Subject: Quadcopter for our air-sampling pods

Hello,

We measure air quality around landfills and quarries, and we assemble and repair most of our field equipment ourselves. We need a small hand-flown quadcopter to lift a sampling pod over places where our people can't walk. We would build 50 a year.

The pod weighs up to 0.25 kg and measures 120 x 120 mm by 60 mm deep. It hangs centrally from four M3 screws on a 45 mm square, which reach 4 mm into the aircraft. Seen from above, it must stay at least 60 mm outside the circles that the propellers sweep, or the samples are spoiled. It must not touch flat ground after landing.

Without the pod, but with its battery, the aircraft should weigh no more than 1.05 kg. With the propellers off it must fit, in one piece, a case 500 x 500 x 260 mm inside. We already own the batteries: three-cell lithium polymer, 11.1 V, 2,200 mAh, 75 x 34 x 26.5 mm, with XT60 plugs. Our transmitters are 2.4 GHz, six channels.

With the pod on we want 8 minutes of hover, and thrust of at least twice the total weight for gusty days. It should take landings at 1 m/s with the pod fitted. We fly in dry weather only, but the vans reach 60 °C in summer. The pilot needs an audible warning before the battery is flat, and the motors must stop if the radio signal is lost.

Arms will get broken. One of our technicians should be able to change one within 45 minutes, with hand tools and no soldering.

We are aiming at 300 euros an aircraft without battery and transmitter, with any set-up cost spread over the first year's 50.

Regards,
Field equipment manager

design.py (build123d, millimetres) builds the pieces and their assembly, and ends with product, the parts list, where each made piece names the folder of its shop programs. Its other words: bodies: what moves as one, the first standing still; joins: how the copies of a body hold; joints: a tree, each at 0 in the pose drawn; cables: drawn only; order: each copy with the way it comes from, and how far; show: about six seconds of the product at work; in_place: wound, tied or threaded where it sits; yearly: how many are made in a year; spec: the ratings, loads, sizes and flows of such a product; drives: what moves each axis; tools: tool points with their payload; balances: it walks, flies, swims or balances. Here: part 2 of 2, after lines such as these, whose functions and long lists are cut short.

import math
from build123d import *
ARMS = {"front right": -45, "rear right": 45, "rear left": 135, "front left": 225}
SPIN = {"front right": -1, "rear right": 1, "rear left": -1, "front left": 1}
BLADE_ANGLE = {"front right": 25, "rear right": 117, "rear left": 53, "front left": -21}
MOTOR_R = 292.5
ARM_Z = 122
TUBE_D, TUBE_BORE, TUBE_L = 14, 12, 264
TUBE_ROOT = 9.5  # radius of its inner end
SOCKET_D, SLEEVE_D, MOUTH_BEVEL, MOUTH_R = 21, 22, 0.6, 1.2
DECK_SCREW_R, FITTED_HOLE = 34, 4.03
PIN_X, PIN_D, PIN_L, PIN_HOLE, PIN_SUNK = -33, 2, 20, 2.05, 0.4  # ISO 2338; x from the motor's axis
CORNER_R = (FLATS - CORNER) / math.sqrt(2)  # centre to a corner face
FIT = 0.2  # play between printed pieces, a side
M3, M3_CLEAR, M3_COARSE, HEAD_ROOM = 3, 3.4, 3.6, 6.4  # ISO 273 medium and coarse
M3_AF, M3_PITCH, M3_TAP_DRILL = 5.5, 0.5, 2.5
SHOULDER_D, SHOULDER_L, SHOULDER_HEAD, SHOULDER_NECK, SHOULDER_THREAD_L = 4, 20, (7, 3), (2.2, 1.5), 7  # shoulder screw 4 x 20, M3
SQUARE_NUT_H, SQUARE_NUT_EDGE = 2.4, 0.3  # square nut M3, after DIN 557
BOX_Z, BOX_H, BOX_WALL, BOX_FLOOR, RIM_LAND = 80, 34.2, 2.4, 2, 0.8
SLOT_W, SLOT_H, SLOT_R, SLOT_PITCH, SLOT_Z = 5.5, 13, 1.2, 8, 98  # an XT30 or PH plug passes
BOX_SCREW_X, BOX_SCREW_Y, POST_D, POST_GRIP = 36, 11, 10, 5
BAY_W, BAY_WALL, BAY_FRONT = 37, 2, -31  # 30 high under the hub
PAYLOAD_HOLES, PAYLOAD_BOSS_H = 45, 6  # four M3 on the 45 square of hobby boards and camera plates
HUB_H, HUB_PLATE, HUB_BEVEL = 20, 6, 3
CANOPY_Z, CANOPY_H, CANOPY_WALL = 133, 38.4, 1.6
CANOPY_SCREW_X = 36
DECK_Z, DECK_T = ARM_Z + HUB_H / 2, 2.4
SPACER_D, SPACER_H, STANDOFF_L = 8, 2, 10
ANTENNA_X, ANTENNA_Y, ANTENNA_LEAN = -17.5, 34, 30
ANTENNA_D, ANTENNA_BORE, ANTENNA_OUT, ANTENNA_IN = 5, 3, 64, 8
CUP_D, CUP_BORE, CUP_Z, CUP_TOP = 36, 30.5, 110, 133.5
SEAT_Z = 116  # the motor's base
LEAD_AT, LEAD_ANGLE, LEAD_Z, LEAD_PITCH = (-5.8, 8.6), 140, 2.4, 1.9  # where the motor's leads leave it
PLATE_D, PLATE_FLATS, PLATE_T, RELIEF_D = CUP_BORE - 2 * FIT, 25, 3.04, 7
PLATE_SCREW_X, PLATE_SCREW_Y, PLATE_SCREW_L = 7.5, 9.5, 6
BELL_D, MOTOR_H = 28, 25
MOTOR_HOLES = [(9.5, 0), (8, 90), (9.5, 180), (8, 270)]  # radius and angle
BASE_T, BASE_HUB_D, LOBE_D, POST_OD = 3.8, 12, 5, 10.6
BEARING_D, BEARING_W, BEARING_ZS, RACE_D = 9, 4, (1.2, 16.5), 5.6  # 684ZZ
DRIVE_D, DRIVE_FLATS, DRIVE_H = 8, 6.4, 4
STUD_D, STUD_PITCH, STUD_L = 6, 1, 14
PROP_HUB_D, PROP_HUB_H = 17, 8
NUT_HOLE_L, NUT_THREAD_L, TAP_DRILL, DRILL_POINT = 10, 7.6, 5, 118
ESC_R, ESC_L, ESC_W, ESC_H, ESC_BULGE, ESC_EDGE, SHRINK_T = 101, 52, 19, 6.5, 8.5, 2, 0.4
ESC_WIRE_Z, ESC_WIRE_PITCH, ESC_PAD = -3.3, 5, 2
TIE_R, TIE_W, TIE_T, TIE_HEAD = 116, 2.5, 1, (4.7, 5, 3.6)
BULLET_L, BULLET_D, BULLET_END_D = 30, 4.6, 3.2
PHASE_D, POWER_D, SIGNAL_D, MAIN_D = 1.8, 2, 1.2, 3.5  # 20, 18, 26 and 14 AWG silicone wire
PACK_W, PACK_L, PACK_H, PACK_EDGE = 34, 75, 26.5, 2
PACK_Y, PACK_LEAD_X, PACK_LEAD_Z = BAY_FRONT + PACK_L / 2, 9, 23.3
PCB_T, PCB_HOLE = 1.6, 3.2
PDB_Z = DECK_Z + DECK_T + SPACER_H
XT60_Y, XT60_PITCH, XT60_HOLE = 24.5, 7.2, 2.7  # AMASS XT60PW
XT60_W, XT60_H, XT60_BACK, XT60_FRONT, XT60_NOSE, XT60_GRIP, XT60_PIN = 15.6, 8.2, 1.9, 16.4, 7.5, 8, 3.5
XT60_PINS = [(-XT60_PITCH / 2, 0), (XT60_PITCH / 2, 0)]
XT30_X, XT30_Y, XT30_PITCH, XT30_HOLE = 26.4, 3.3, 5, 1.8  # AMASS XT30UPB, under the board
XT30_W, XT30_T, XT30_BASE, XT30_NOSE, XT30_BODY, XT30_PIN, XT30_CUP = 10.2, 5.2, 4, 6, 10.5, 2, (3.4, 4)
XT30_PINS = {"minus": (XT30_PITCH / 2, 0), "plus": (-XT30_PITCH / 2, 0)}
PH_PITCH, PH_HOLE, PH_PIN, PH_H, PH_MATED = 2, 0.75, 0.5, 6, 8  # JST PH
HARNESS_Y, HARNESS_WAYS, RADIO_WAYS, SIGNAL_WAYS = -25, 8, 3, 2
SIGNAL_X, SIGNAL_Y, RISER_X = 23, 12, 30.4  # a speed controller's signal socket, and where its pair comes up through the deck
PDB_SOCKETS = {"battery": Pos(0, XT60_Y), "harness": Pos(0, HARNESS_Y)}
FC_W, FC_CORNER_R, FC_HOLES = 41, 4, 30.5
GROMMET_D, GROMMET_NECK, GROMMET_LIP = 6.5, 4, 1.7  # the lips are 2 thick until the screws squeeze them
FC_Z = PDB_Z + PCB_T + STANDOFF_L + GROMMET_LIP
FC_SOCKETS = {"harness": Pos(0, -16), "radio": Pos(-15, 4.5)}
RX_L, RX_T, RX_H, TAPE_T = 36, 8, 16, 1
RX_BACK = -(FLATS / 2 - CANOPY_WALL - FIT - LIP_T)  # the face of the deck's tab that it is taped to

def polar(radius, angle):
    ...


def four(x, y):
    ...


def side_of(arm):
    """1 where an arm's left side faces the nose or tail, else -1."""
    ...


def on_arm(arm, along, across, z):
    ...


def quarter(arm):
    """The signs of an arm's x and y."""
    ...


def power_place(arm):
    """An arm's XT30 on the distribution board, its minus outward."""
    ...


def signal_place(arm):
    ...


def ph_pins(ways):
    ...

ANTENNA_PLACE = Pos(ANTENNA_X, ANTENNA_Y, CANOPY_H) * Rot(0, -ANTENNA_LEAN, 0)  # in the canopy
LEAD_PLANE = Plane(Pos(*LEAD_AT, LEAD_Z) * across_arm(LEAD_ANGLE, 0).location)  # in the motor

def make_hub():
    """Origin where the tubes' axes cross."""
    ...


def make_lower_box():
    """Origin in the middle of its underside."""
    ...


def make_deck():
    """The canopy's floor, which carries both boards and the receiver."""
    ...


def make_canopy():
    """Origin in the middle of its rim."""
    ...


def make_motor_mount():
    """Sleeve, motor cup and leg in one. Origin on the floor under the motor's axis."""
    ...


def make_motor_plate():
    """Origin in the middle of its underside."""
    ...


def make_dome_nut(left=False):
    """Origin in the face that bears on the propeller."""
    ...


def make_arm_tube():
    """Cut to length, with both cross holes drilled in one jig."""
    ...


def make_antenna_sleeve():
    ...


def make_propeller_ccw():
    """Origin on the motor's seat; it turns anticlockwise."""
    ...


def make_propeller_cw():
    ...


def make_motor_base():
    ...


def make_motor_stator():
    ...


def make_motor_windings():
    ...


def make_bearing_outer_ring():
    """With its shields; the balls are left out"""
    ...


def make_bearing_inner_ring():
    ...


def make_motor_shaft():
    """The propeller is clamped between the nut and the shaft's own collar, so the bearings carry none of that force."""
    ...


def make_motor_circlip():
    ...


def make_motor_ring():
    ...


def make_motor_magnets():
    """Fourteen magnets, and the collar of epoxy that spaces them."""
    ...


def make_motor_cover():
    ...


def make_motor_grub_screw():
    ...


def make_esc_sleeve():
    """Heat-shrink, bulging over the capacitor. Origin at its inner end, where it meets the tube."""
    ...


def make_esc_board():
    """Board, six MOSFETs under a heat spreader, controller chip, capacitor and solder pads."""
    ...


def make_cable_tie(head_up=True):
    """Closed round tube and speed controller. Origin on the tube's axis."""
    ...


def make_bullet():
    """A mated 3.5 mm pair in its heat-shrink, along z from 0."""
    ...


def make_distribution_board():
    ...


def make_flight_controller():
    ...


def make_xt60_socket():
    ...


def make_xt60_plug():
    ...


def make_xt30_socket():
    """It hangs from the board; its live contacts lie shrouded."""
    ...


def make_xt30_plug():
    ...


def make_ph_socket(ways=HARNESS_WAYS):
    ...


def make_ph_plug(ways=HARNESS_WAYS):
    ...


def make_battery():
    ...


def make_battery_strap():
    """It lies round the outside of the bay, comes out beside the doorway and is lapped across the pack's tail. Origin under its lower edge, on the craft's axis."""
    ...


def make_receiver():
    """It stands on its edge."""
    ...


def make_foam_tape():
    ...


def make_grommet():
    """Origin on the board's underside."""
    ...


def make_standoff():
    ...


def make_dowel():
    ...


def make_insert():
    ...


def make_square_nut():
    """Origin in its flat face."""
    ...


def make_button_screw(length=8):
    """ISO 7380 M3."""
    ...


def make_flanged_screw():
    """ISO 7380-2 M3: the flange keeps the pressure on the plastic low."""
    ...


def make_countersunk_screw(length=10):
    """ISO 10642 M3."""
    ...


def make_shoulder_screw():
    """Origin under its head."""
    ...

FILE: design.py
# Wiring. Routes are (along the arm, across it, height)

# Each phase lead: its way from the speed controller, its bullet (start, and a point that it aims at), and its way on to the motor
PHASE_ROUTES = {
    "front right": [([(166, -6, 107), (184, -6, 102.5)], (203, -4.5, 101), (232, -1, 105), [(248, 6, 107), (261, 16, 110.5)]),
                    ([(166, -2, 107.5), (183, -2, 103.5)], (202, 0.5, 102.5), (231, 4, 107.5), [(248, 11, 110), (262, 19, 114)]),
                    ([(166, 2, 107), (181, 2.5, 102), (197, 5, 103.5)], (210, 8, 108.5), (238, 12, 120), [(250, 15.5, 126), (263, 21, 124.5)])],
    "rear right": [([(165, -5, 103.5)], (180, -4, 96), (208, 1, 103.5), [(228, 7, 110), (250, 14, 114)]),
                   ([(165, 0, 103.5)], (179, 1.5, 96.5), (207, 6.5, 103.5), [(228, 11, 112), (250, 16.5, 117)]),
                   ([(165, 5, 106)], (178, 5.5, 101), (207, 10, 109), [(228, 14, 116), (250, 19, 120)])],
    "rear left": [([(166, -2, 107), (182, 2, 98), (199, 4, 91)], (214, 5, 91), (241, 8, 98), [(254, 12, 106), (263, 17, 114)]),
                  ([(166, 1, 106), (182, 4, 96), (200, 7, 87.5)], (216, 9, 87), (244, 12, 94), [(257, 17, 101), (263, 22, 111)]),
                  ([(166, 5, 107), (182, 7, 98), (199, 10, 91)], (214, 12, 91), (242, 15, 98), [(254, 20, 103), (262, 24.5, 112)])],
    "front left": [([(162, -2, 109), (169, 2, 102), (179, 6, 96)], (192, 8, 96.5), (221, 11, 103.5), [(238, 13, 107.5), (256, 17, 113)]),
                   ([(163, 3, 109), (174, 8, 100), (185, 10, 92.5)], (197, 12, 90.5), (224, 15.5, 97.5), [(244, 18, 106), (259, 20.5, 114)]),
                   ([(163, 7, 109.5), (176, 11, 101.5), (188, 14.5, 94)], (199, 17.5, 92), (226, 21, 96.5), [(244, 22, 103), (259, 23.5, 113)])]}
# Power wires and the signal pair between speed controller and corner slots; across counts toward nose or tail
FEED_ROUTES = {
    "front": {"minus": [(90, -3, 111), (73, -3.5, 106), (59, -2.5, 99.5)],
              "plus": [(93, 2, 108.5), (86, 4, 101), (77.5, 4, 97), (68, 2, 99), (60, 1.2, 99.5)],
              "pair": [(88, 6, 108.5), (75, 7, 104.5), (62, 8, 101)]},
    "rear": {"minus": [(92, -4, 108), (81, -4, 99.5), (66, -3, 96)],
             "plus": [(91.5, 0, 107), (81, 0, 97.5), (66, 0.5, 94.5)],
             "pair": [(92, 5, 108), (80, 6, 99.5), (65, 8, 97)]}}
TWISTS = 3
# In the box, as (x, y, z) from the centre outward: the power wires run beside the bay and rise in a bend; the signal pair crosses above them
POWER_BEND, PAIR_ROUTE, RISER_Z = 12, [(25.5, 30.5, 101.5), (27.8, 20.5, 105)], 114


def cable(d, finish, *stations):
    """A wire through stations: points, or (point, direction) where the direction is set."""
    points = [Vector(s[0] if len(s) == 2 else s) for s in stations]
    ways = [Vector(s[1]) if len(s) == 2 else (points[k + 1] - points[k]).normalized() + (points[k] - points[k - 1]).normalized() for k, s in enumerate(stations)]
    listed = lambda v: [round(c, 3) for c in v]
    return {"d": d, "finish": finish, "through": [["frame", listed(p), listed(w.normalized())] for p, w in zip(points, ways)]}


def from_arm(arm, *stations, side=1):
    place = lambda p: tuple(on_arm(arm, tuple(p)[0], side * tuple(p)[1], tuple(p)[2]))
    return [(place(s[0]), place(s[1])) if len(s) == 2 else place(s) for s in stations]


def bullet_place(arm, start, aim):
    return Plane(on_arm(arm, *start), z_dir=on_arm(arm, *aim) - on_arm(arm, *start)).location


def arm_wiring(arm):
    out, inward, up, wire_z = (1, 0, 0), (-1, 0, 0), (0, 0, 1), ARM_Z - TUBE_D / 2 + ESC_WIRE_Z
    wires = []
    for k, (before, start, aim, after) in enumerate(PHASE_ROUTES[arm]):
        way = (Vector(aim) - Vector(start)).normalized()
        terminal = lambda along: (Vector(MOTOR_R, 0, SEAT_Z) + LEAD_PLANE.from_local_coords(((1 - k) * LEAD_PITCH, 0, along)), -LEAD_PLANE.z_dir)
        pad = lambda along: ((ESC_R + along, (k - 1) * ESC_WIRE_PITCH, wire_z), out)
        wires.append(cable(PHASE_D, "black rubber", *from_arm(arm, pad(ESC_L - ESC_PAD), pad(ESC_L), *before, (start, way), (Vector(start) + way * BULLET_L, way), *after, terminal(10), terminal(0))))
    routes, side = FEED_ROUTES[arm.split()[0]], side_of(arm)
    esc = lambda k, lift=0: [((ESC_R + along, k * ESC_WIRE_PITCH, wire_z + lift), inward) for along in (ESC_PAD, 0)]
    slot = lambda across, lift=0: [((CORNER_R - along, across, SLOT_Z + lift), inward) for along in (0, BOX_WALL)]
    x, y = quarter(arm)
    for k, (pole, finish) in enumerate((("minus", "black rubber"), ("plus", "red rubber"))):
        cup = (Pos(0, 0, PDB_Z - XT30_BASE - XT30_BODY - XT30_CUP[1]) * power_place(arm) * Pos(*XT30_PINS[pole])).position
        inside = [((cup.X, cup.Y + y * POWER_BEND, SLOT_Z), (0, -y, 0)), ((cup.X, cup.Y, SLOT_Z + POWER_BEND), up), (cup, up)]
        wires.append(cable(POWER_D, finish, *from_arm(arm, *esc(k - 1), *routes[pole], *slot((k - 0.5) * (POWER_D + FIT)), side=side), *inside))
    lay = Edge.make_spline([Vector(p) for p in (esc(1)[1][0], *routes["pair"], slot(SLOT_PITCH)[0][0])], [Vector(inward)] * 2)
    steps, arch = 4 * TWISTS, (RISER_X - SIGNAL_X) / 2
    for pin, finish in zip(ph_pins(SIGNAL_WAYS), ("white rubber", "black rubber")):
        plug = (Pos(0, 0, PDB_Z + PCB_T + PH_MATED) * signal_place(arm) * Pos(*pin)).position
        lift = math.copysign(SIGNAL_D / 2, abs(plug.Y) - SIGNAL_Y)
        twist = [tuple(lay @ (k / steps) + Vector(0, 0, lift).rotate(Axis.X, 90 * k)) for k in range(1, steps)]
        inside = [*[(x * a, y * b, c + 1.5 * lift) for a, b, c in PAIR_ROUTE], *[((x * RISER_X, plug.Y, z), up) for z in (RISER_Z, plug.Z)],
                  (plug + (x * arch, 0, arch), (-x, 0, 0)), (plug, (0, 0, -1))]
        wires.append(cable(SIGNAL_D, finish, *from_arm(arm, *esc(1, lift), *twist, *slot(SLOT_PITCH, lift), side=side), *inside))
    return wires


def body_wiring():
    up, down, back, ahead = (0, 0, 1), (0, 0, -1), (0, 1, 0), (0, -1, 0)
    low, high, rx_y, rx_top = PDB_Z + PCB_T, FC_Z + PCB_T + PH_MATED, RX_BACK + TAPE_T + RX_T / 2, DECK_Z + DECK_T + RX_H
    wires = []
    plug_y, plug_z, pack_z = XT60_Y + XT60_FRONT + XT60_GRIP, low + XT60_H / 2, BOX_Z + BOX_FLOOR + PACK_LEAD_Z
    for (x, _), finish in zip(XT60_PINS, ("black rubber", "red rubber")):
        wires.append(cable(MAIN_D, finish, ((x - PACK_LEAD_X, BAY_FRONT + PACK_L, pack_z), back), ((x - PACK_LEAD_X, plug_y, pack_z), back),
                           ((x - PACK_LEAD_X / 2, plug_y + (plug_z - pack_z) / 2, (plug_z + pack_z) / 2), up), ((x, plug_y, plug_z), ahead)))
    harness, radio = FC_SOCKETS["harness"].position, FC_SOCKETS["radio"].position
    arch = (harness.Y - HARNESS_Y) / 2
    for (x, _), colour in zip(ph_pins(HARNESS_WAYS), ("yellow", "black", "red", "white", "white", "white", "white", "blue")):
        wires.append(cable(SIGNAL_D, colour + " rubber", ((x, HARNESS_Y, low + PH_MATED), up), ((x, HARNESS_Y, high), up), ((x, HARNESS_Y + arch, high + arch), back), ((x, harness.Y, high), down)))
    for (step, _), colour in zip(ph_pins(RADIO_WAYS), ("black", "red", "white")):
        x = radio.X + step
        wires.append(cable(SIGNAL_D, colour + " rubber", ((x, rx_y, rx_top), up), ((x, rx_y, high), up), *[((x, y, high + arch), back) for y in (rx_y + arch, radio.Y - arch)], ((x, radio.Y, high), down)))
    sleeve = Plane(Pos(0, 0, CANOPY_Z) * ANTENNA_PLACE)
    inside = [(sleeve.from_local_coords((0, 0, along)), sleeve.z_dir) for along in (-ANTENNA_IN - 2, ANTENNA_OUT - 2)]
    beside = [((XT30_X, y, rx_top + arch), back) for y in (-FC_HOLES / 2, FC_HOLES / 2)]
    wires.append(cable(SIGNAL_D, "grey rubber", ((RX_L / 2, rx_y, rx_top - RX_H / 4), (1, 0, 0)), *beside, ((0, ANTENNA_Y, rx_top + arch), (-1, 0, 0)), *inside))
    return wires


if __name__ == "__main__":
    tube, mount, dowel, plate, bullet = make_arm_tube(), make_motor_mount(), make_dowel(), make_motor_plate(), make_bullet()
    base, stator, windings, outer_ring = make_motor_base(), make_motor_stator(), make_motor_windings(), make_bearing_outer_ring()
    shaft, circlip, inner_ring, grub = make_motor_shaft(), make_motor_circlip(), make_bearing_inner_ring(), make_motor_grub_screw()
    ring, magnets, cover = make_motor_ring(), make_motor_magnets(), make_motor_cover()
    ccw, cw, nut_rh, nut_lh = make_propeller_ccw(), make_propeller_cw(), make_dome_nut(False), make_dome_nut(True)
    esc_sleeve, esc_board, tie_up, tie_down = make_esc_sleeve(), make_esc_board(), make_cable_tie(True), make_cable_tie(False)
    standoff, insert, grommet, flanged, shoulder = make_standoff(), make_insert(), make_grommet(), make_flanged_screw(), make_shoulder_screw()
    screw_6, screw_10, countersunk_6, countersunk = make_button_screw(6), make_button_screw(10), make_countersunk_screw(6), make_countersunk_screw(10)
    socket_8, plug_8, socket_2, plug_2 = make_ph_socket(HARNESS_WAYS), make_ph_plug(HARNESS_WAYS), make_ph_socket(SIGNAL_WAYS), make_ph_plug(SIGNAL_WAYS)
    power_socket, power_plug, square_nut = make_xt30_socket(), make_xt30_plug(), make_square_nut()

    flip = Rot(180, 0, 0)
    arms = [Rot(0, 0, angle) for angle in ARMS.values()]
    motors = [arm * Pos(MOTOR_R, 0, SEAT_Z) for arm in arms]
    rotors = [Pos(*polar(MOTOR_R, ARMS[arm]), SEAT_Z) * Rot(0, 0, BLADE_ANGLE[arm]) for arm in ARMS]
    anticlockwise, clockwise = [[place for arm, place in zip(ARMS, rotors) if SPIN[arm] == spin] for spin in (1, -1)]
    on_pdb, on_fc = Pos(0, 0, PDB_Z + PCB_T), Pos(0, 0, FC_Z + PCB_T)
    harness_ends = [on_pdb * PDB_SOCKETS["harness"], on_fc * FC_SOCKETS["harness"]]
    fc_holes = four(FC_HOLES / 2, FC_HOLES / 2)

    assembly = Compound(children=[
        Pos(0, 0, ARM_Z) * make_hub(),  # Hub-1
        Pos(0, 0, BOX_Z) * make_lower_box(),  # Lower box-1
        Pos(0, 0, DECK_Z) * make_deck(),  # Deck-1
        Pos(0, 0, CANOPY_Z) * make_canopy(),  # Canopy-1
        Pos(0, 0, CANOPY_Z) * ANTENNA_PLACE * make_antenna_sleeve(),  # Antenna sleeve-1
        *[arm * Pos(TUBE_ROOT, 0, ARM_Z) * tube for arm in arms],  # Arm tube
        *[arm * Pos(MOTOR_R, 0, 0) * mount for arm in arms],  # Motor mount
        *[arm * Pos(MOTOR_R + PIN_X, 0, ARM_Z + SLEEVE_D / 2 - PIN_SUNK - PIN_L) * dowel for arm in arms],  # Mount dowel
        *[place * Pos(0, 0, -PLATE_T) * plate for place in motors],  # Motor plate
        *[place * Pos(x, y, CUP_Z - SEAT_Z) * flip * flanged for place in motors for x, y in four(PLATE_SCREW_X, PLATE_SCREW_Y)],  # Plate screw
        *[place * base for place in motors],  # Motor base
        *[place * stator for place in motors],  # Motor stator
        *[place * windings for place in motors],  # Motor windings
        *[place * Pos(0, 0, z) * outer_ring for place in motors for z in BEARING_ZS],  # Motor bearing outer ring
        *[place * Pos(0, 0, z) * inner_ring for place in rotors for z in BEARING_ZS],  # Motor bearing inner ring
        *[place * shaft for place in anticlockwise],  # Motor shaft RH
        *[place * shaft for place in clockwise],  # Motor shaft LH
        *[place * circlip for place in rotors],  # Motor circlip
        *[place * ring for place in rotors],  # Motor rotor ring
        *[place * magnets for place in rotors],  # Motor magnets
        *[place * cover for place in rotors],  # Motor cover
        *[place * grub for place in rotors],  # Motor grub screw
        *[place * Pos(*polar(*hole), -PLATE_T) * flip * countersunk_6 for place in motors for hole in MOTOR_HOLES],  # Motor screw
        *[place * Pos(0, 0, MOTOR_H) * ccw for place in anticlockwise],  # Propeller CCW
        *[place * Pos(0, 0, MOTOR_H) * cw for place in clockwise],  # Propeller CW
        *[place * Pos(0, 0, MOTOR_H + PROP_HUB_H) * nut_rh for place in anticlockwise],  # Dome nut RH
        *[place * Pos(0, 0, MOTOR_H + PROP_HUB_H) * nut_lh for place in clockwise],  # Dome nut LH
        *[arm * Pos(ESC_R, 0, ARM_Z - TUBE_D / 2) * esc_sleeve for arm in arms],  # Speed controller sleeve
        *[arm * Pos(ESC_R, 0, ARM_Z - TUBE_D / 2) * esc_board for arm in arms],  # Speed controller board
        *[arm * Pos(TIE_R, 0, ARM_Z) * tie_down for arm in arms[0::2]],  # Cable tie head down
        *[arm * Pos(TIE_R, 0, ARM_Z) * tie_up for arm in arms[1::2]],  # Cable tie head up
        *[bullet_place(arm, start, aim) * bullet for arm in ARMS for _, start, aim, _ in PHASE_ROUTES[arm]],  # Bullet connector
        Pos(0, PACK_Y, BOX_Z + BOX_FLOOR) * make_battery(),  # Battery-1
        Pos(0, 0, BOX_Z + PAYLOAD_BOSS_H) * make_battery_strap(),  # Battery strap-1
        *[on_pdb * Pos(x, y) * standoff for x, y in fc_holes],  # Standoff
        *[Pos(x, y, DECK_Z) * flip * countersunk for x, y in fc_holes],  # Standoff screw
        Pos(0, 0, PDB_Z) * make_distribution_board(),  # Distribution board-1
        on_pdb * PDB_SOCKETS["battery"] * make_xt60_socket(),  # Battery socket-1
        on_pdb * PDB_SOCKETS["battery"] * make_xt60_plug(),  # Battery plug-1
        *[place * socket_8 for place in harness_ends],  # Harness socket
        *[place * plug_8 for place in harness_ends],  # Harness plug
        *[Pos(0, 0, PDB_Z) * power_place(arm) * power_socket for arm in ARMS],  # Power socket
        *[Pos(0, 0, PDB_Z) * power_place(arm) * power_plug for arm in ARMS],  # Power plug
        *[on_pdb * signal_place(arm) * socket_2 for arm in ARMS],  # Signal socket
        *[on_pdb * signal_place(arm) * plug_2 for arm in ARMS],  # Signal plug
        *[Pos(x, y, ARM_Z - HUB_H / 2 - POST_GRIP) * flip * countersunk for x, y in four(BOX_SCREW_X, BOX_SCREW_Y)],  # Box screw
        *[arm * Pos(DECK_SCREW_R, 0, ARM_Z - HUB_H / 2) * flip * shoulder for arm in arms],  # Deck screw
        *[Pos(*polar(DECK_SCREW_R, angle), DECK_Z + DECK_T) * square_nut for angle in ARMS.values()],  # Deck nut
        *[Pos(x, y, ARM_Z - HUB_H / 2) * flip * insert for x, y in four(BOX_SCREW_X, BOX_SCREW_Y)],  # Insert
        *[Pos(side * CANOPY_SCREW_X, 0, DECK_Z + DECK_T) * flip * insert for side in (1, -1)],  # Insert
        *[Pos(x, y, BOX_Z) * flip * insert for x, y in four(PAYLOAD_HOLES / 2, PAYLOAD_HOLES / 2)],  # Insert
        *[Pos(side * CANOPY_SCREW_X, 0, DECK_Z) * flip * screw_6 for side in (1, -1)],  # Canopy screw
        Pos(0, 0, FC_Z) * make_flight_controller(),  # Flight controller-1
        *[Pos(x, y, FC_Z) * grommet for x, y in fc_holes],  # Grommet
        *[on_fc * Pos(x, y, GROMMET_LIP) * screw_10 for x, y in fc_holes],  # Controller screw
        on_fc * FC_SOCKETS["radio"] * make_ph_socket(RADIO_WAYS),  # Receiver socket-1
        on_fc * FC_SOCKETS["radio"] * make_ph_plug(RADIO_WAYS),  # Receiver plug-1
        Pos(0, RX_BACK + TAPE_T / 2, DECK_Z + DECK_T + RX_H / 2) * make_foam_tape(),  # Foam tape-1
        Pos(0, RX_BACK + TAPE_T + RX_T / 2, DECK_Z + DECK_T) * make_receiver(),  # Receiver-1
    ])


def copies(piece, first=1, last=4):
    return [f"{piece}-{k}" for k in range(first, last + 1)]


def fixed_parts(n):
    return [f"Motor {part}-{n}" for part in ("base", "stator", "windings")] + copies("Motor bearing outer ring", 2 * n - 1, 2 * n)


def handed(piece, n, arm):
    """An anticlockwise rotor has a right-hand thread, so that running up tends to tighten its nut."""
    return f"{piece} {'RH' if SPIN[arm] > 0 else 'LH'}-{(n + 1) // 2}"


def turning_parts(n, arm):
    parts = [f"Motor {part}-{n}" for part in ("circlip", "rotor ring", "magnets", "cover", "grub screw")]
    return [handed("Motor shaft", n, arm), *parts, *copies("Motor bearing inner ring", 2 * n - 1, 2 * n)]


def propeller_of(n, arm):
    return f"Propeller {'CCW' if SPIN[arm] > 0 else 'CW'}-{(n + 1) // 2}"


def tie_of(n):
    return f"Cable tie head {'down' if n % 2 else 'up'}-{(n + 1) // 2}"


def printed(folder):
    return {"folder": folder, "material": "PETG", "finish": "white plastic"}


def bought(name, material, finish, grams, **more):
    return {"bought": name, "material": material, "finish": finish, "grams": grams, **more}


def thread(male, d, pitch, x, y, z0, z1, **more):
    return {"male": male, "d": d, "pitch": pitch, "from": [x, y, z0], "to": [x, y, z1], **more}


def motor_shaft(left):
    return bought(MOTOR, "stainless steel 420", "steel", 6.3, threads=[thread(True, STUD_D, STUD_PITCH, 0, 0, MOTOR_H + DRIVE_H, MOTOR_H + STUD_L, left=left)])


def dome_nut(left):
    """Its full thread is 1.6 longer than the stud stands out of the propeller."""
    return bought(f"self-locking propeller dome nut M6 x 1 {'left' if left else 'right'} hand, with nylon patch", "aluminium 6061-T6", "black anodised", 3,
                  threads=[thread(False, STUD_D, STUD_PITCH, 0, 0, 0, NUT_THREAD_L, left=left)])


def spin(turns):
    return {f"{arm} rotor": 360 * SPIN[arm] * count for arm, count in zip(ARMS, turns)}


MOTOR = "brushless outrunner motor 2212 with flats and M6 stud, 920 KV, 12.6 V 15 A, sold in pairs of one with right-hand and one with left-hand thread"
ESC = "brushless multirotor speed controller 20 A, 3S to 4S, without regulator or low-voltage cut-off"
INSERTS = {"Hub-1": copies("Insert"), "Canopy-1": copies("Insert", 5, 6), "Lower box-1": copies("Insert", 7, 10)}
NUMBERED = list(enumerate(ARMS, 1))
ABOVE, BELOW, BEHIND = [0, 0, 1], [0, 0, -1], [0, 1, 0]
OUTWARD = {arm: [*polar(1, angle), 0] for arm, angle in ARMS.items()}

product = {
    "name": "The Falcon, a 3D-printed quadcopter",
    "yearly": 50,
    "pieces": {
        "Hub": printed("hub"),
        "Lower box": printed("lower_box"),
        "Deck": printed("deck"),
        "Canopy": printed("canopy"),
        "Motor mount": printed("motor_mount"),
        "Motor plate": {"folder": "motor_plate", "material": "aluminium 6061-T6", "finish": "aluminium",
                        "threads": [thread(False, M3, M3_PITCH, x, y, 0, PLATE_T) for x, y in four(PLATE_SCREW_X, PLATE_SCREW_Y)]},
        "Distribution board": {"folder": "distribution_board", "material": "FR4", "finish": "black plastic"},
        "Flight controller": {"folder": "flight_controller", "material": "FR4", "finish": "green plastic"},
        "Arm tube": bought(f"roll-wrapped carbon fibre tube 14 x 12, gloss twill, cut to {TUBE_L} and cross-drilled", "carbon fibre", "#17181a plastic", 17),
        "Antenna sleeve": bought("antenna tube 5 x 3 x 72", "PVC", "#e0404a plastic", 1.2),
        "Propeller CCW": bought("propeller 9.5 x 4.5, anticlockwise", "PA6-GF30", "#2b2b2e plastic", 11),
        "Propeller CW": bought("propeller 9.5 x 4.5, clockwise", "PA6-GF30", "#2b2b2e plastic", 11),
        "Dome nut RH": dome_nut(left=False),
        "Dome nut LH": dome_nut(left=True),
        "Motor base": bought(MOTOR, "aluminium 7075", "black anodised", 4, threads=[thread(False, M3, M3_PITCH, *polar(*hole), 0, BASE_T) for hole in MOTOR_HOLES]),
        "Motor stator": bought(MOTOR, "electrical steel M270-35A", "steel", 13.5),
        "Motor windings": bought(MOTOR, "copper", "copper", 10),
        "Motor bearing outer ring": bought(MOTOR, "bearing steel 100Cr6", "steel", 0.8),
        "Motor bearing inner ring": bought(MOTOR, "bearing steel 100Cr6", "steel", 0.3),
        "Motor shaft RH": motor_shaft(left=False),
        "Motor shaft LH": motor_shaft(left=True),
        "Motor circlip": bought(MOTOR, "spring steel", "blackened steel", 0.1),
        "Motor rotor ring": bought(MOTOR, "mild steel S235", "black paint", 10),
        "Motor magnets": bought(MOTOR, "neodymium", "nickel", 8),
        "Motor cover": bought(MOTOR, "aluminium 7075", "black anodised", 3),
        "Motor grub screw": bought(MOTOR, "alloy steel 42CrMo4", "blackened steel", 0.1),
        "Speed controller sleeve": bought(ESC, "PVC", "black plastic", 2),
        "Speed controller board": bought(ESC, "FR4", "green plastic", 19),
        "Cable tie head up": bought("black nylon cable tie, 2.5 wide, 160 long, 80 N", "pa66", "black plastic", 0.3, flexible=True),
        "Cable tie head down": bought("black nylon cable tie, 2.5 wide, 160 long, 80 N", "pa66", "black plastic", 0.3, flexible=True),
        "Bullet connector": bought("bullet connector pair 3.5 mm, 40 A, in heat-shrink", "brass", "black rubber", 1.5),
        "Battery": bought("lithium polymer battery pack 3S 11.1 V 2200 mAh 50C, shorty, 75 x 34 x 26.5, with balance lead", "lithium polymer", "#202226 plastic", 137),
        "Battery strap": bought("back-to-back hook-and-loop strap 16 x 270", "fabric", "black fabric", 3),
        "Battery socket": bought("XT60PW-M board socket, 60 A", "PA6 and brass", "yellow plastic", 4.5),
        "Battery plug": bought("XT60-F plug, 60 A", "PA6 and brass", "yellow plastic", 4),
        "Power socket": bought("XT30UPB-F board socket, 15 A for good and 30 A at the peak", "PA6 and brass", "yellow plastic", 1),
        "Power plug": bought("XT30U-M plug, 15 A for good and 30 A at the peak", "PA6 and brass", "yellow plastic", 1),
        "Signal socket": bought("JST B2B-PH-K socket, 2 ways", "pa66", "white plastic", 0.1),
        "Signal plug": bought("JST PHR-2 plug, 2 ways", "pa66", "white plastic", 0.1),
        "Harness socket": bought("JST B8B-PH-K socket, 8 ways", "pa66", "white plastic", 0.5),
        "Harness plug": bought("JST PHR-8 plug, 8 ways", "pa66", "white plastic", 0.5),
        "Receiver socket": bought("JST B3B-PH-K socket, 3 ways", "pa66", "white plastic", 0.2),
        "Receiver plug": bought("JST PHR-3 plug, 3 ways", "pa66", "white plastic", 0.2),
        "Receiver": bought("radio receiver 2.4 GHz, 6 channels, PPM output, 5 V 40 mA", "ABS", "black plastic", 6),
        "Foam tape": bought("double-sided foam tape 1 mm", "foam", "grey foam", 0.1),
        "Grommet": bought("damping grommet M3 for a 4 mm hole", "silicone", "blue rubber", 0.15),
        "Standoff": bought("hexagon standoff M3 x 10, female-female, 5.5 across flats, brass", "brass", "brass", 1.7, threads=[thread(False, M3, M3_PITCH, 0, 0, 0, STANDOFF_L)]),
        "Insert": {"bought": "INSERT M3x4"},
        "Mount dowel": {"bought": "ISO2338 2x20"},
        # Every M3 screw goes in with a removable thread locker that is safe on plastics; those that bear on plastic are tightened to 0.25 N m
        "Motor screw": {"bought": "ISO10642 M3x6"},
        "Plate screw": bought("flanged button head socket screw M3 x 6, ISO 7380-2", "alloy steel 42CrMo4", "blackened steel", 0.6, threads=[thread(True, M3, M3_PITCH, 0, 0, 0, -PLATE_SCREW_L)]),
        "Canopy screw": {"bought": "ISO7380 M3x6"},
        "Controller screw": {"bought": "ISO7380 M3x10"},
        "Standoff screw": {"bought": "ISO10642 M3x10"},
        "Box screw": {"bought": "ISO10642 M3x10"},
        "Deck screw": bought("shoulder screw 4 x 20, M3, 12.9", "alloy steel 12.9", "blackened steel", 3.1,
                             threads=[thread(True, M3, M3_PITCH, 0, 0, -SHOULDER_L - SHOULDER_NECK[1], -SHOULDER_L - SHOULDER_THREAD_L)]),
        "Deck nut": bought("square nut M3, 5.5 across flats, 2.4 high, zinc plated", "mild steel S235", "zinc steel", 0.45, threads=[thread(False, M3, M3_PITCH, 0, 0, 0, SQUARE_NUT_H)]),
    },
    "bodies": {"frame": ["Hub-1"], **{f"{arm} propeller": [*turning_parts(n, arm), propeller_of(n, arm), handed("Dome nut", n, arm)] for n, arm in NUMBERED}},
    "joins": [
        # Toughened epoxy, on sanded and degreased faces. The hub's end of the tube stays dry, so that an arm comes out after one screw
        *[[f"{piece}-{n}", f"Motor mount-{n}", "glue"] for n, _ in NUMBERED for piece in ("Arm tube", "Mount dowel")],
        ["Antenna sleeve-1", "Canopy-1", "glue"],
        # The ties lock by their ratchets and the strap by hook and loop
        *[[tie_of(n), f"{held}-{n}", "tie"] for n, _ in NUMBERED for held in ("Arm tube", "Speed controller sleeve")],
        ["Battery strap-1", "Battery-1", "tie"],
        ["Battery strap-1", "Lower box-1", "tie"],
        # The inserts are knurled and are melted in with a hot tip
        *[[insert, host, "press"] for host, inserts in INSERTS.items() for insert in inserts],
        *[[socket, "Distribution board-1", "solder"] for socket in copies("Power socket") + copies("Signal socket")],
        ["Battery socket-1", "Distribution board-1", "solder"],
        ["Harness socket-1", "Distribution board-1", "solder"],
        ["Harness socket-2", "Flight controller-1", "solder"],
        ["Receiver socket-1", "Flight controller-1", "solder"],
        # The plugs hold by their sprung contacts and come out by hand
        ["Battery plug-1", "Battery socket-1", "press"],
        *[[f"{kind} plug-{n}", f"{kind} socket-{n}", "press"] for n, _ in NUMBERED for kind in ("Power", "Signal")],
        ["Harness plug-1", "Harness socket-1", "press"],
        ["Harness plug-2", "Harness socket-2", "press"],
        ["Receiver plug-1", "Receiver socket-1", "press"],
        # The tape is self-adhesive
        ["Foam tape-1", "Deck-1", "glue"],
        ["Receiver-1", "Foam tape-1", "glue"],
    ],
    "joints": [{"name": f"{arm} rotor", "type": "hinge", "on": "frame", "moves": f"{arm} propeller", "at": [*polar(MOTOR_R, ARMS[arm]), SEAT_Z], "axis": ABOVE} for arm in ARMS],
    # 920 rpm/V gives 0.0104 N m/A: 10 A for good, 15 A at the peak; 8000 rpm under load. Hovering with the payload asks 0.045 N m at 4700 rpm
    "drives": [{"joint": f"{arm} rotor", "by": [f"Motor stator-{n}", f"Motor magnets-{n}"], "rated": 0.1, "peak": 0.15, "speed": 48000, "brake": False} for n, arm in NUMBERED],
    "tools": [{"on": "Lower box-1", "at": [0, 0, BOX_Z], "payload_kg": 0.25}],
    "balances": True,
    # Battery rail, 11.1 V (12.6 full), 60 A at the peak of the pack's 110: pack, 14 AWG leads, XT60, distribution board, and through a 25 A fuse, an XT30
    #   and an 18 AWG red and black pair to each speed controller (20 A), which feeds its motor (15 A) by three phase leads with bullets.
    # 5 V rail, 2 A: the distribution board's converter, behind a 1.1 A resettable fuse, to the buzzer, by the harness to the flight controller and on by the three-wire lead to the receiver.
    #   On the flight controller this rail and USB each come in by a diode, so neither feeds the other. A TVS array at the USB socket clamps its data lines and its 5 V.
    # 3.3 V rail, 0.6 A: the flight controller's regulator, for its processor, its gyroscope and accelerometer and its USB bridge.
    # Signals: antenna, receiver, three-wire lead, flight controller; four outputs by the harness to the distribution board, and by a PH plug
    #   and a twisted white and black pair to each speed controller; the battery's voltage comes back on the harness's yellow wire.
    # Like other flight packs this one has no protection board, and the speed controllers no cut-off: either would drop the craft. The fuses guard against shorts beyond the board.
    #   The flight controller alone watches the pack, and switches the self-oscillating buzzer on by the harness's blue wire when the smoothed voltage falls to 10.5 V.
    #   Nothing cuts the idle current, so the pack is unplugged after each flight.
    # The motors have no brakes or encoders, and the propellers no guards. The XT60 plug cuts all power.
    # The flight controller has the pin-out of the open Naze32 (revision 5) and runs Cleanflight's NAZE build, which stabilises the craft and stops the motors on disarming or loss of signal.
    #   The transmitter is bought apart
    "cables": [wire for arm in ARMS for wire in arm_wiring(arm)] + body_wiring(),
    "order": [
        {"put": ["Hub-1"]},
        {"put": INSERTS["Hub-1"], "from": BELOW, "travel": 10},

        *[{"group": f"{arm} motor", "steps": [
            {"put": fixed_parts(n) + turning_parts(n, arm)},
            {"put": [f"Motor plate-{n}"], "from": BELOW, "travel": 10},
            {"put": copies("Motor screw", 4 * n - 3, 4 * n), "from": BELOW, "travel": 15}]} for n, arm in NUMBERED],
        *[{"group": f"{arm} arm", "steps": [
            {"put": [f"Motor mount-{n}"]},
            {"put": [f"Arm tube-{n}"], "from": [-c for c in OUTWARD[arm]], "travel": 30},
            {"put": [f"Mount dowel-{n}"], "from": ABOVE, "travel": 25},
            {"put": [f"@{arm} motor"], "from": ABOVE, "travel": 30},
            {"put": copies("Plate screw", 4 * n - 3, 4 * n), "from": BELOW, "travel": 120}]} for n, arm in NUMBERED],
        *[{"put": [f"@{arm} arm"], "from": OUTWARD[arm], "travel": 50} for arm in ARMS],
        {"group": "power board", "steps": [
            {"put": ["Distribution board-1"]},
            {"put": ["Battery socket-1", "Harness socket-1", *copies("Signal socket")], "from": ABOVE, "travel": 10},
            {"put": copies("Power socket"), "from": BELOW, "travel": 10}]},
        {"group": "deck", "steps": [
            {"put": ["Deck-1"]},
            {"put": ["Foam tape-1"], "path": [[0, 5, 0], [0, 0, 20]]},
            {"put": ["Receiver-1"], "path": [[0, 1, 0], [0, 0, 20]]},
            {"put": ["@power board"], "from": ABOVE, "travel": 30},
            {"put": copies("Standoff"), "from": ABOVE, "travel": 20},
            {"put": copies("Standoff screw"), "from": BELOW, "travel": 20}]},
        {"put": ["@deck"], "from": ABOVE, "travel": 20},
        # Each nut is held down in its pocket while its screw starts; all four screws are started before any is tightened
        {"put": copies("Deck nut"), "from": ABOVE, "travel": 20},
        {"put": copies("Deck screw"), "from": BELOW, "travel": 35},
        # The speed controllers' plugs go through the box's slots and up through the hub's side windows; the box is then raised into place
        {"put": copies("Power plug"), "from": BELOW, "travel": 30},
        {"put": copies("Signal plug"), "from": ABOVE, "travel": 15},
        {"group": "lower box", "steps": [
            {"put": ["Lower box-1"]},
            {"put": INSERTS["Lower box-1"], "from": BELOW, "travel": 10},
            {"put": ["Battery strap-1"], "in_place": "threaded"}]},
        {"put": ["@lower box"], "from": BELOW, "travel": 30},
        {"put": copies("Box screw"), "from": BELOW, "travel": 40},
        # Until now the speed controllers hang on their leads, which slide in the slots; once they are tied, the box cannot be let down far enough to reach the plugs
        *[{"put": [f"Speed controller sleeve-{n}", f"Speed controller board-{n}"], "from": BELOW, "travel": 20} for n, _ in NUMBERED],
        {"put": [tie_of(n) for n, _ in NUMBERED], "in_place": "tied"},
        # Each bullet is two halves, soldered to the motor's and the controller's lead, that are pushed together here
        {"put": copies("Bullet connector", 1, 12), "from": BELOW, "travel": 40},
        # The firmware is loaded on the bench by the board's USB socket, with its boot button held
        {"group": "controller", "steps": [
            {"put": ["Flight controller-1"]},
            {"put": ["Harness socket-2", "Receiver socket-1"], "from": ABOVE, "travel": 10},
            {"put": copies("Grommet"), "from": ABOVE, "travel": 10}]},
        {"put": ["@controller"], "from": ABOVE, "travel": 20},
        {"put": copies("Controller screw"), "from": ABOVE, "travel": 20},
        {"put": ["Harness plug-1", "Harness plug-2", "Receiver plug-1"], "from": ABOVE, "travel": 25},
        {"group": "canopy", "steps": [
            {"put": ["Canopy-1"]},
            {"put": INSERTS["Canopy-1"], "from": BELOW, "travel": 10},
            {"put": ["Antenna sleeve-1"], "from": list(Plane(ANTENNA_PLACE).z_dir), "travel": 20}]},
        {"put": ["@canopy"], "from": ABOVE, "travel": 40},
        {"put": copies("Canopy screw", 1, 2), "from": BELOW, "travel": 60},
        # The strap's lap is open while the pack slides in
        {"put": ["Battery-1"], "from": BEHIND, "travel": 90},
        {"put": [propeller_of(n, arm) for n, arm in NUMBERED], "from": ABOVE, "travel": 20},
        # The dome nuts are screwed on, and tightened to 1 N m with a 2.5 mm pin while the keyed propeller is held
        {"put": [handed("Dome nut", n, arm) for n, arm in NUMBERED], "from": ABOVE, "travel": 15},
        {"put": ["Battery plug-1"], "from": BEHIND, "travel": 15},
    ],
    "show": [
        {"move": spin((1, 1, 1, 1)), "seconds": 1.5},
        {"move": spin((6, 6, 6, 6)), "seconds": 2, "steady": True},
        {"move": spin((10, 12, 12, 10)), "seconds": 1.5, "steady": True},
        {"move": spin((12, 14, 14, 12)), "seconds": 1},
    ],
    "spec": {"grams": 940, "volts": 11.1,
             # Each motor's greatest thrust, and a landing at 1 m/s, with what battery and payload then put on the box's floor
             "loads": [*[{"on": mount, "newtons": 8.5, "way": ABOVE, "at": [*polar(MOTOR_R, angle), SEAT_Z]} for mount, angle in zip(copies("Motor mount"), ARMS.values())],
                       {"on": "Hub-1", "newtons": 180, "way": BELOW, "at": [0, 0, DECK_Z]},
                       {"on": "Lower box-1", "newtons": 60, "way": BELOW, "at": [0, 0, BOX_Z]}]},
}
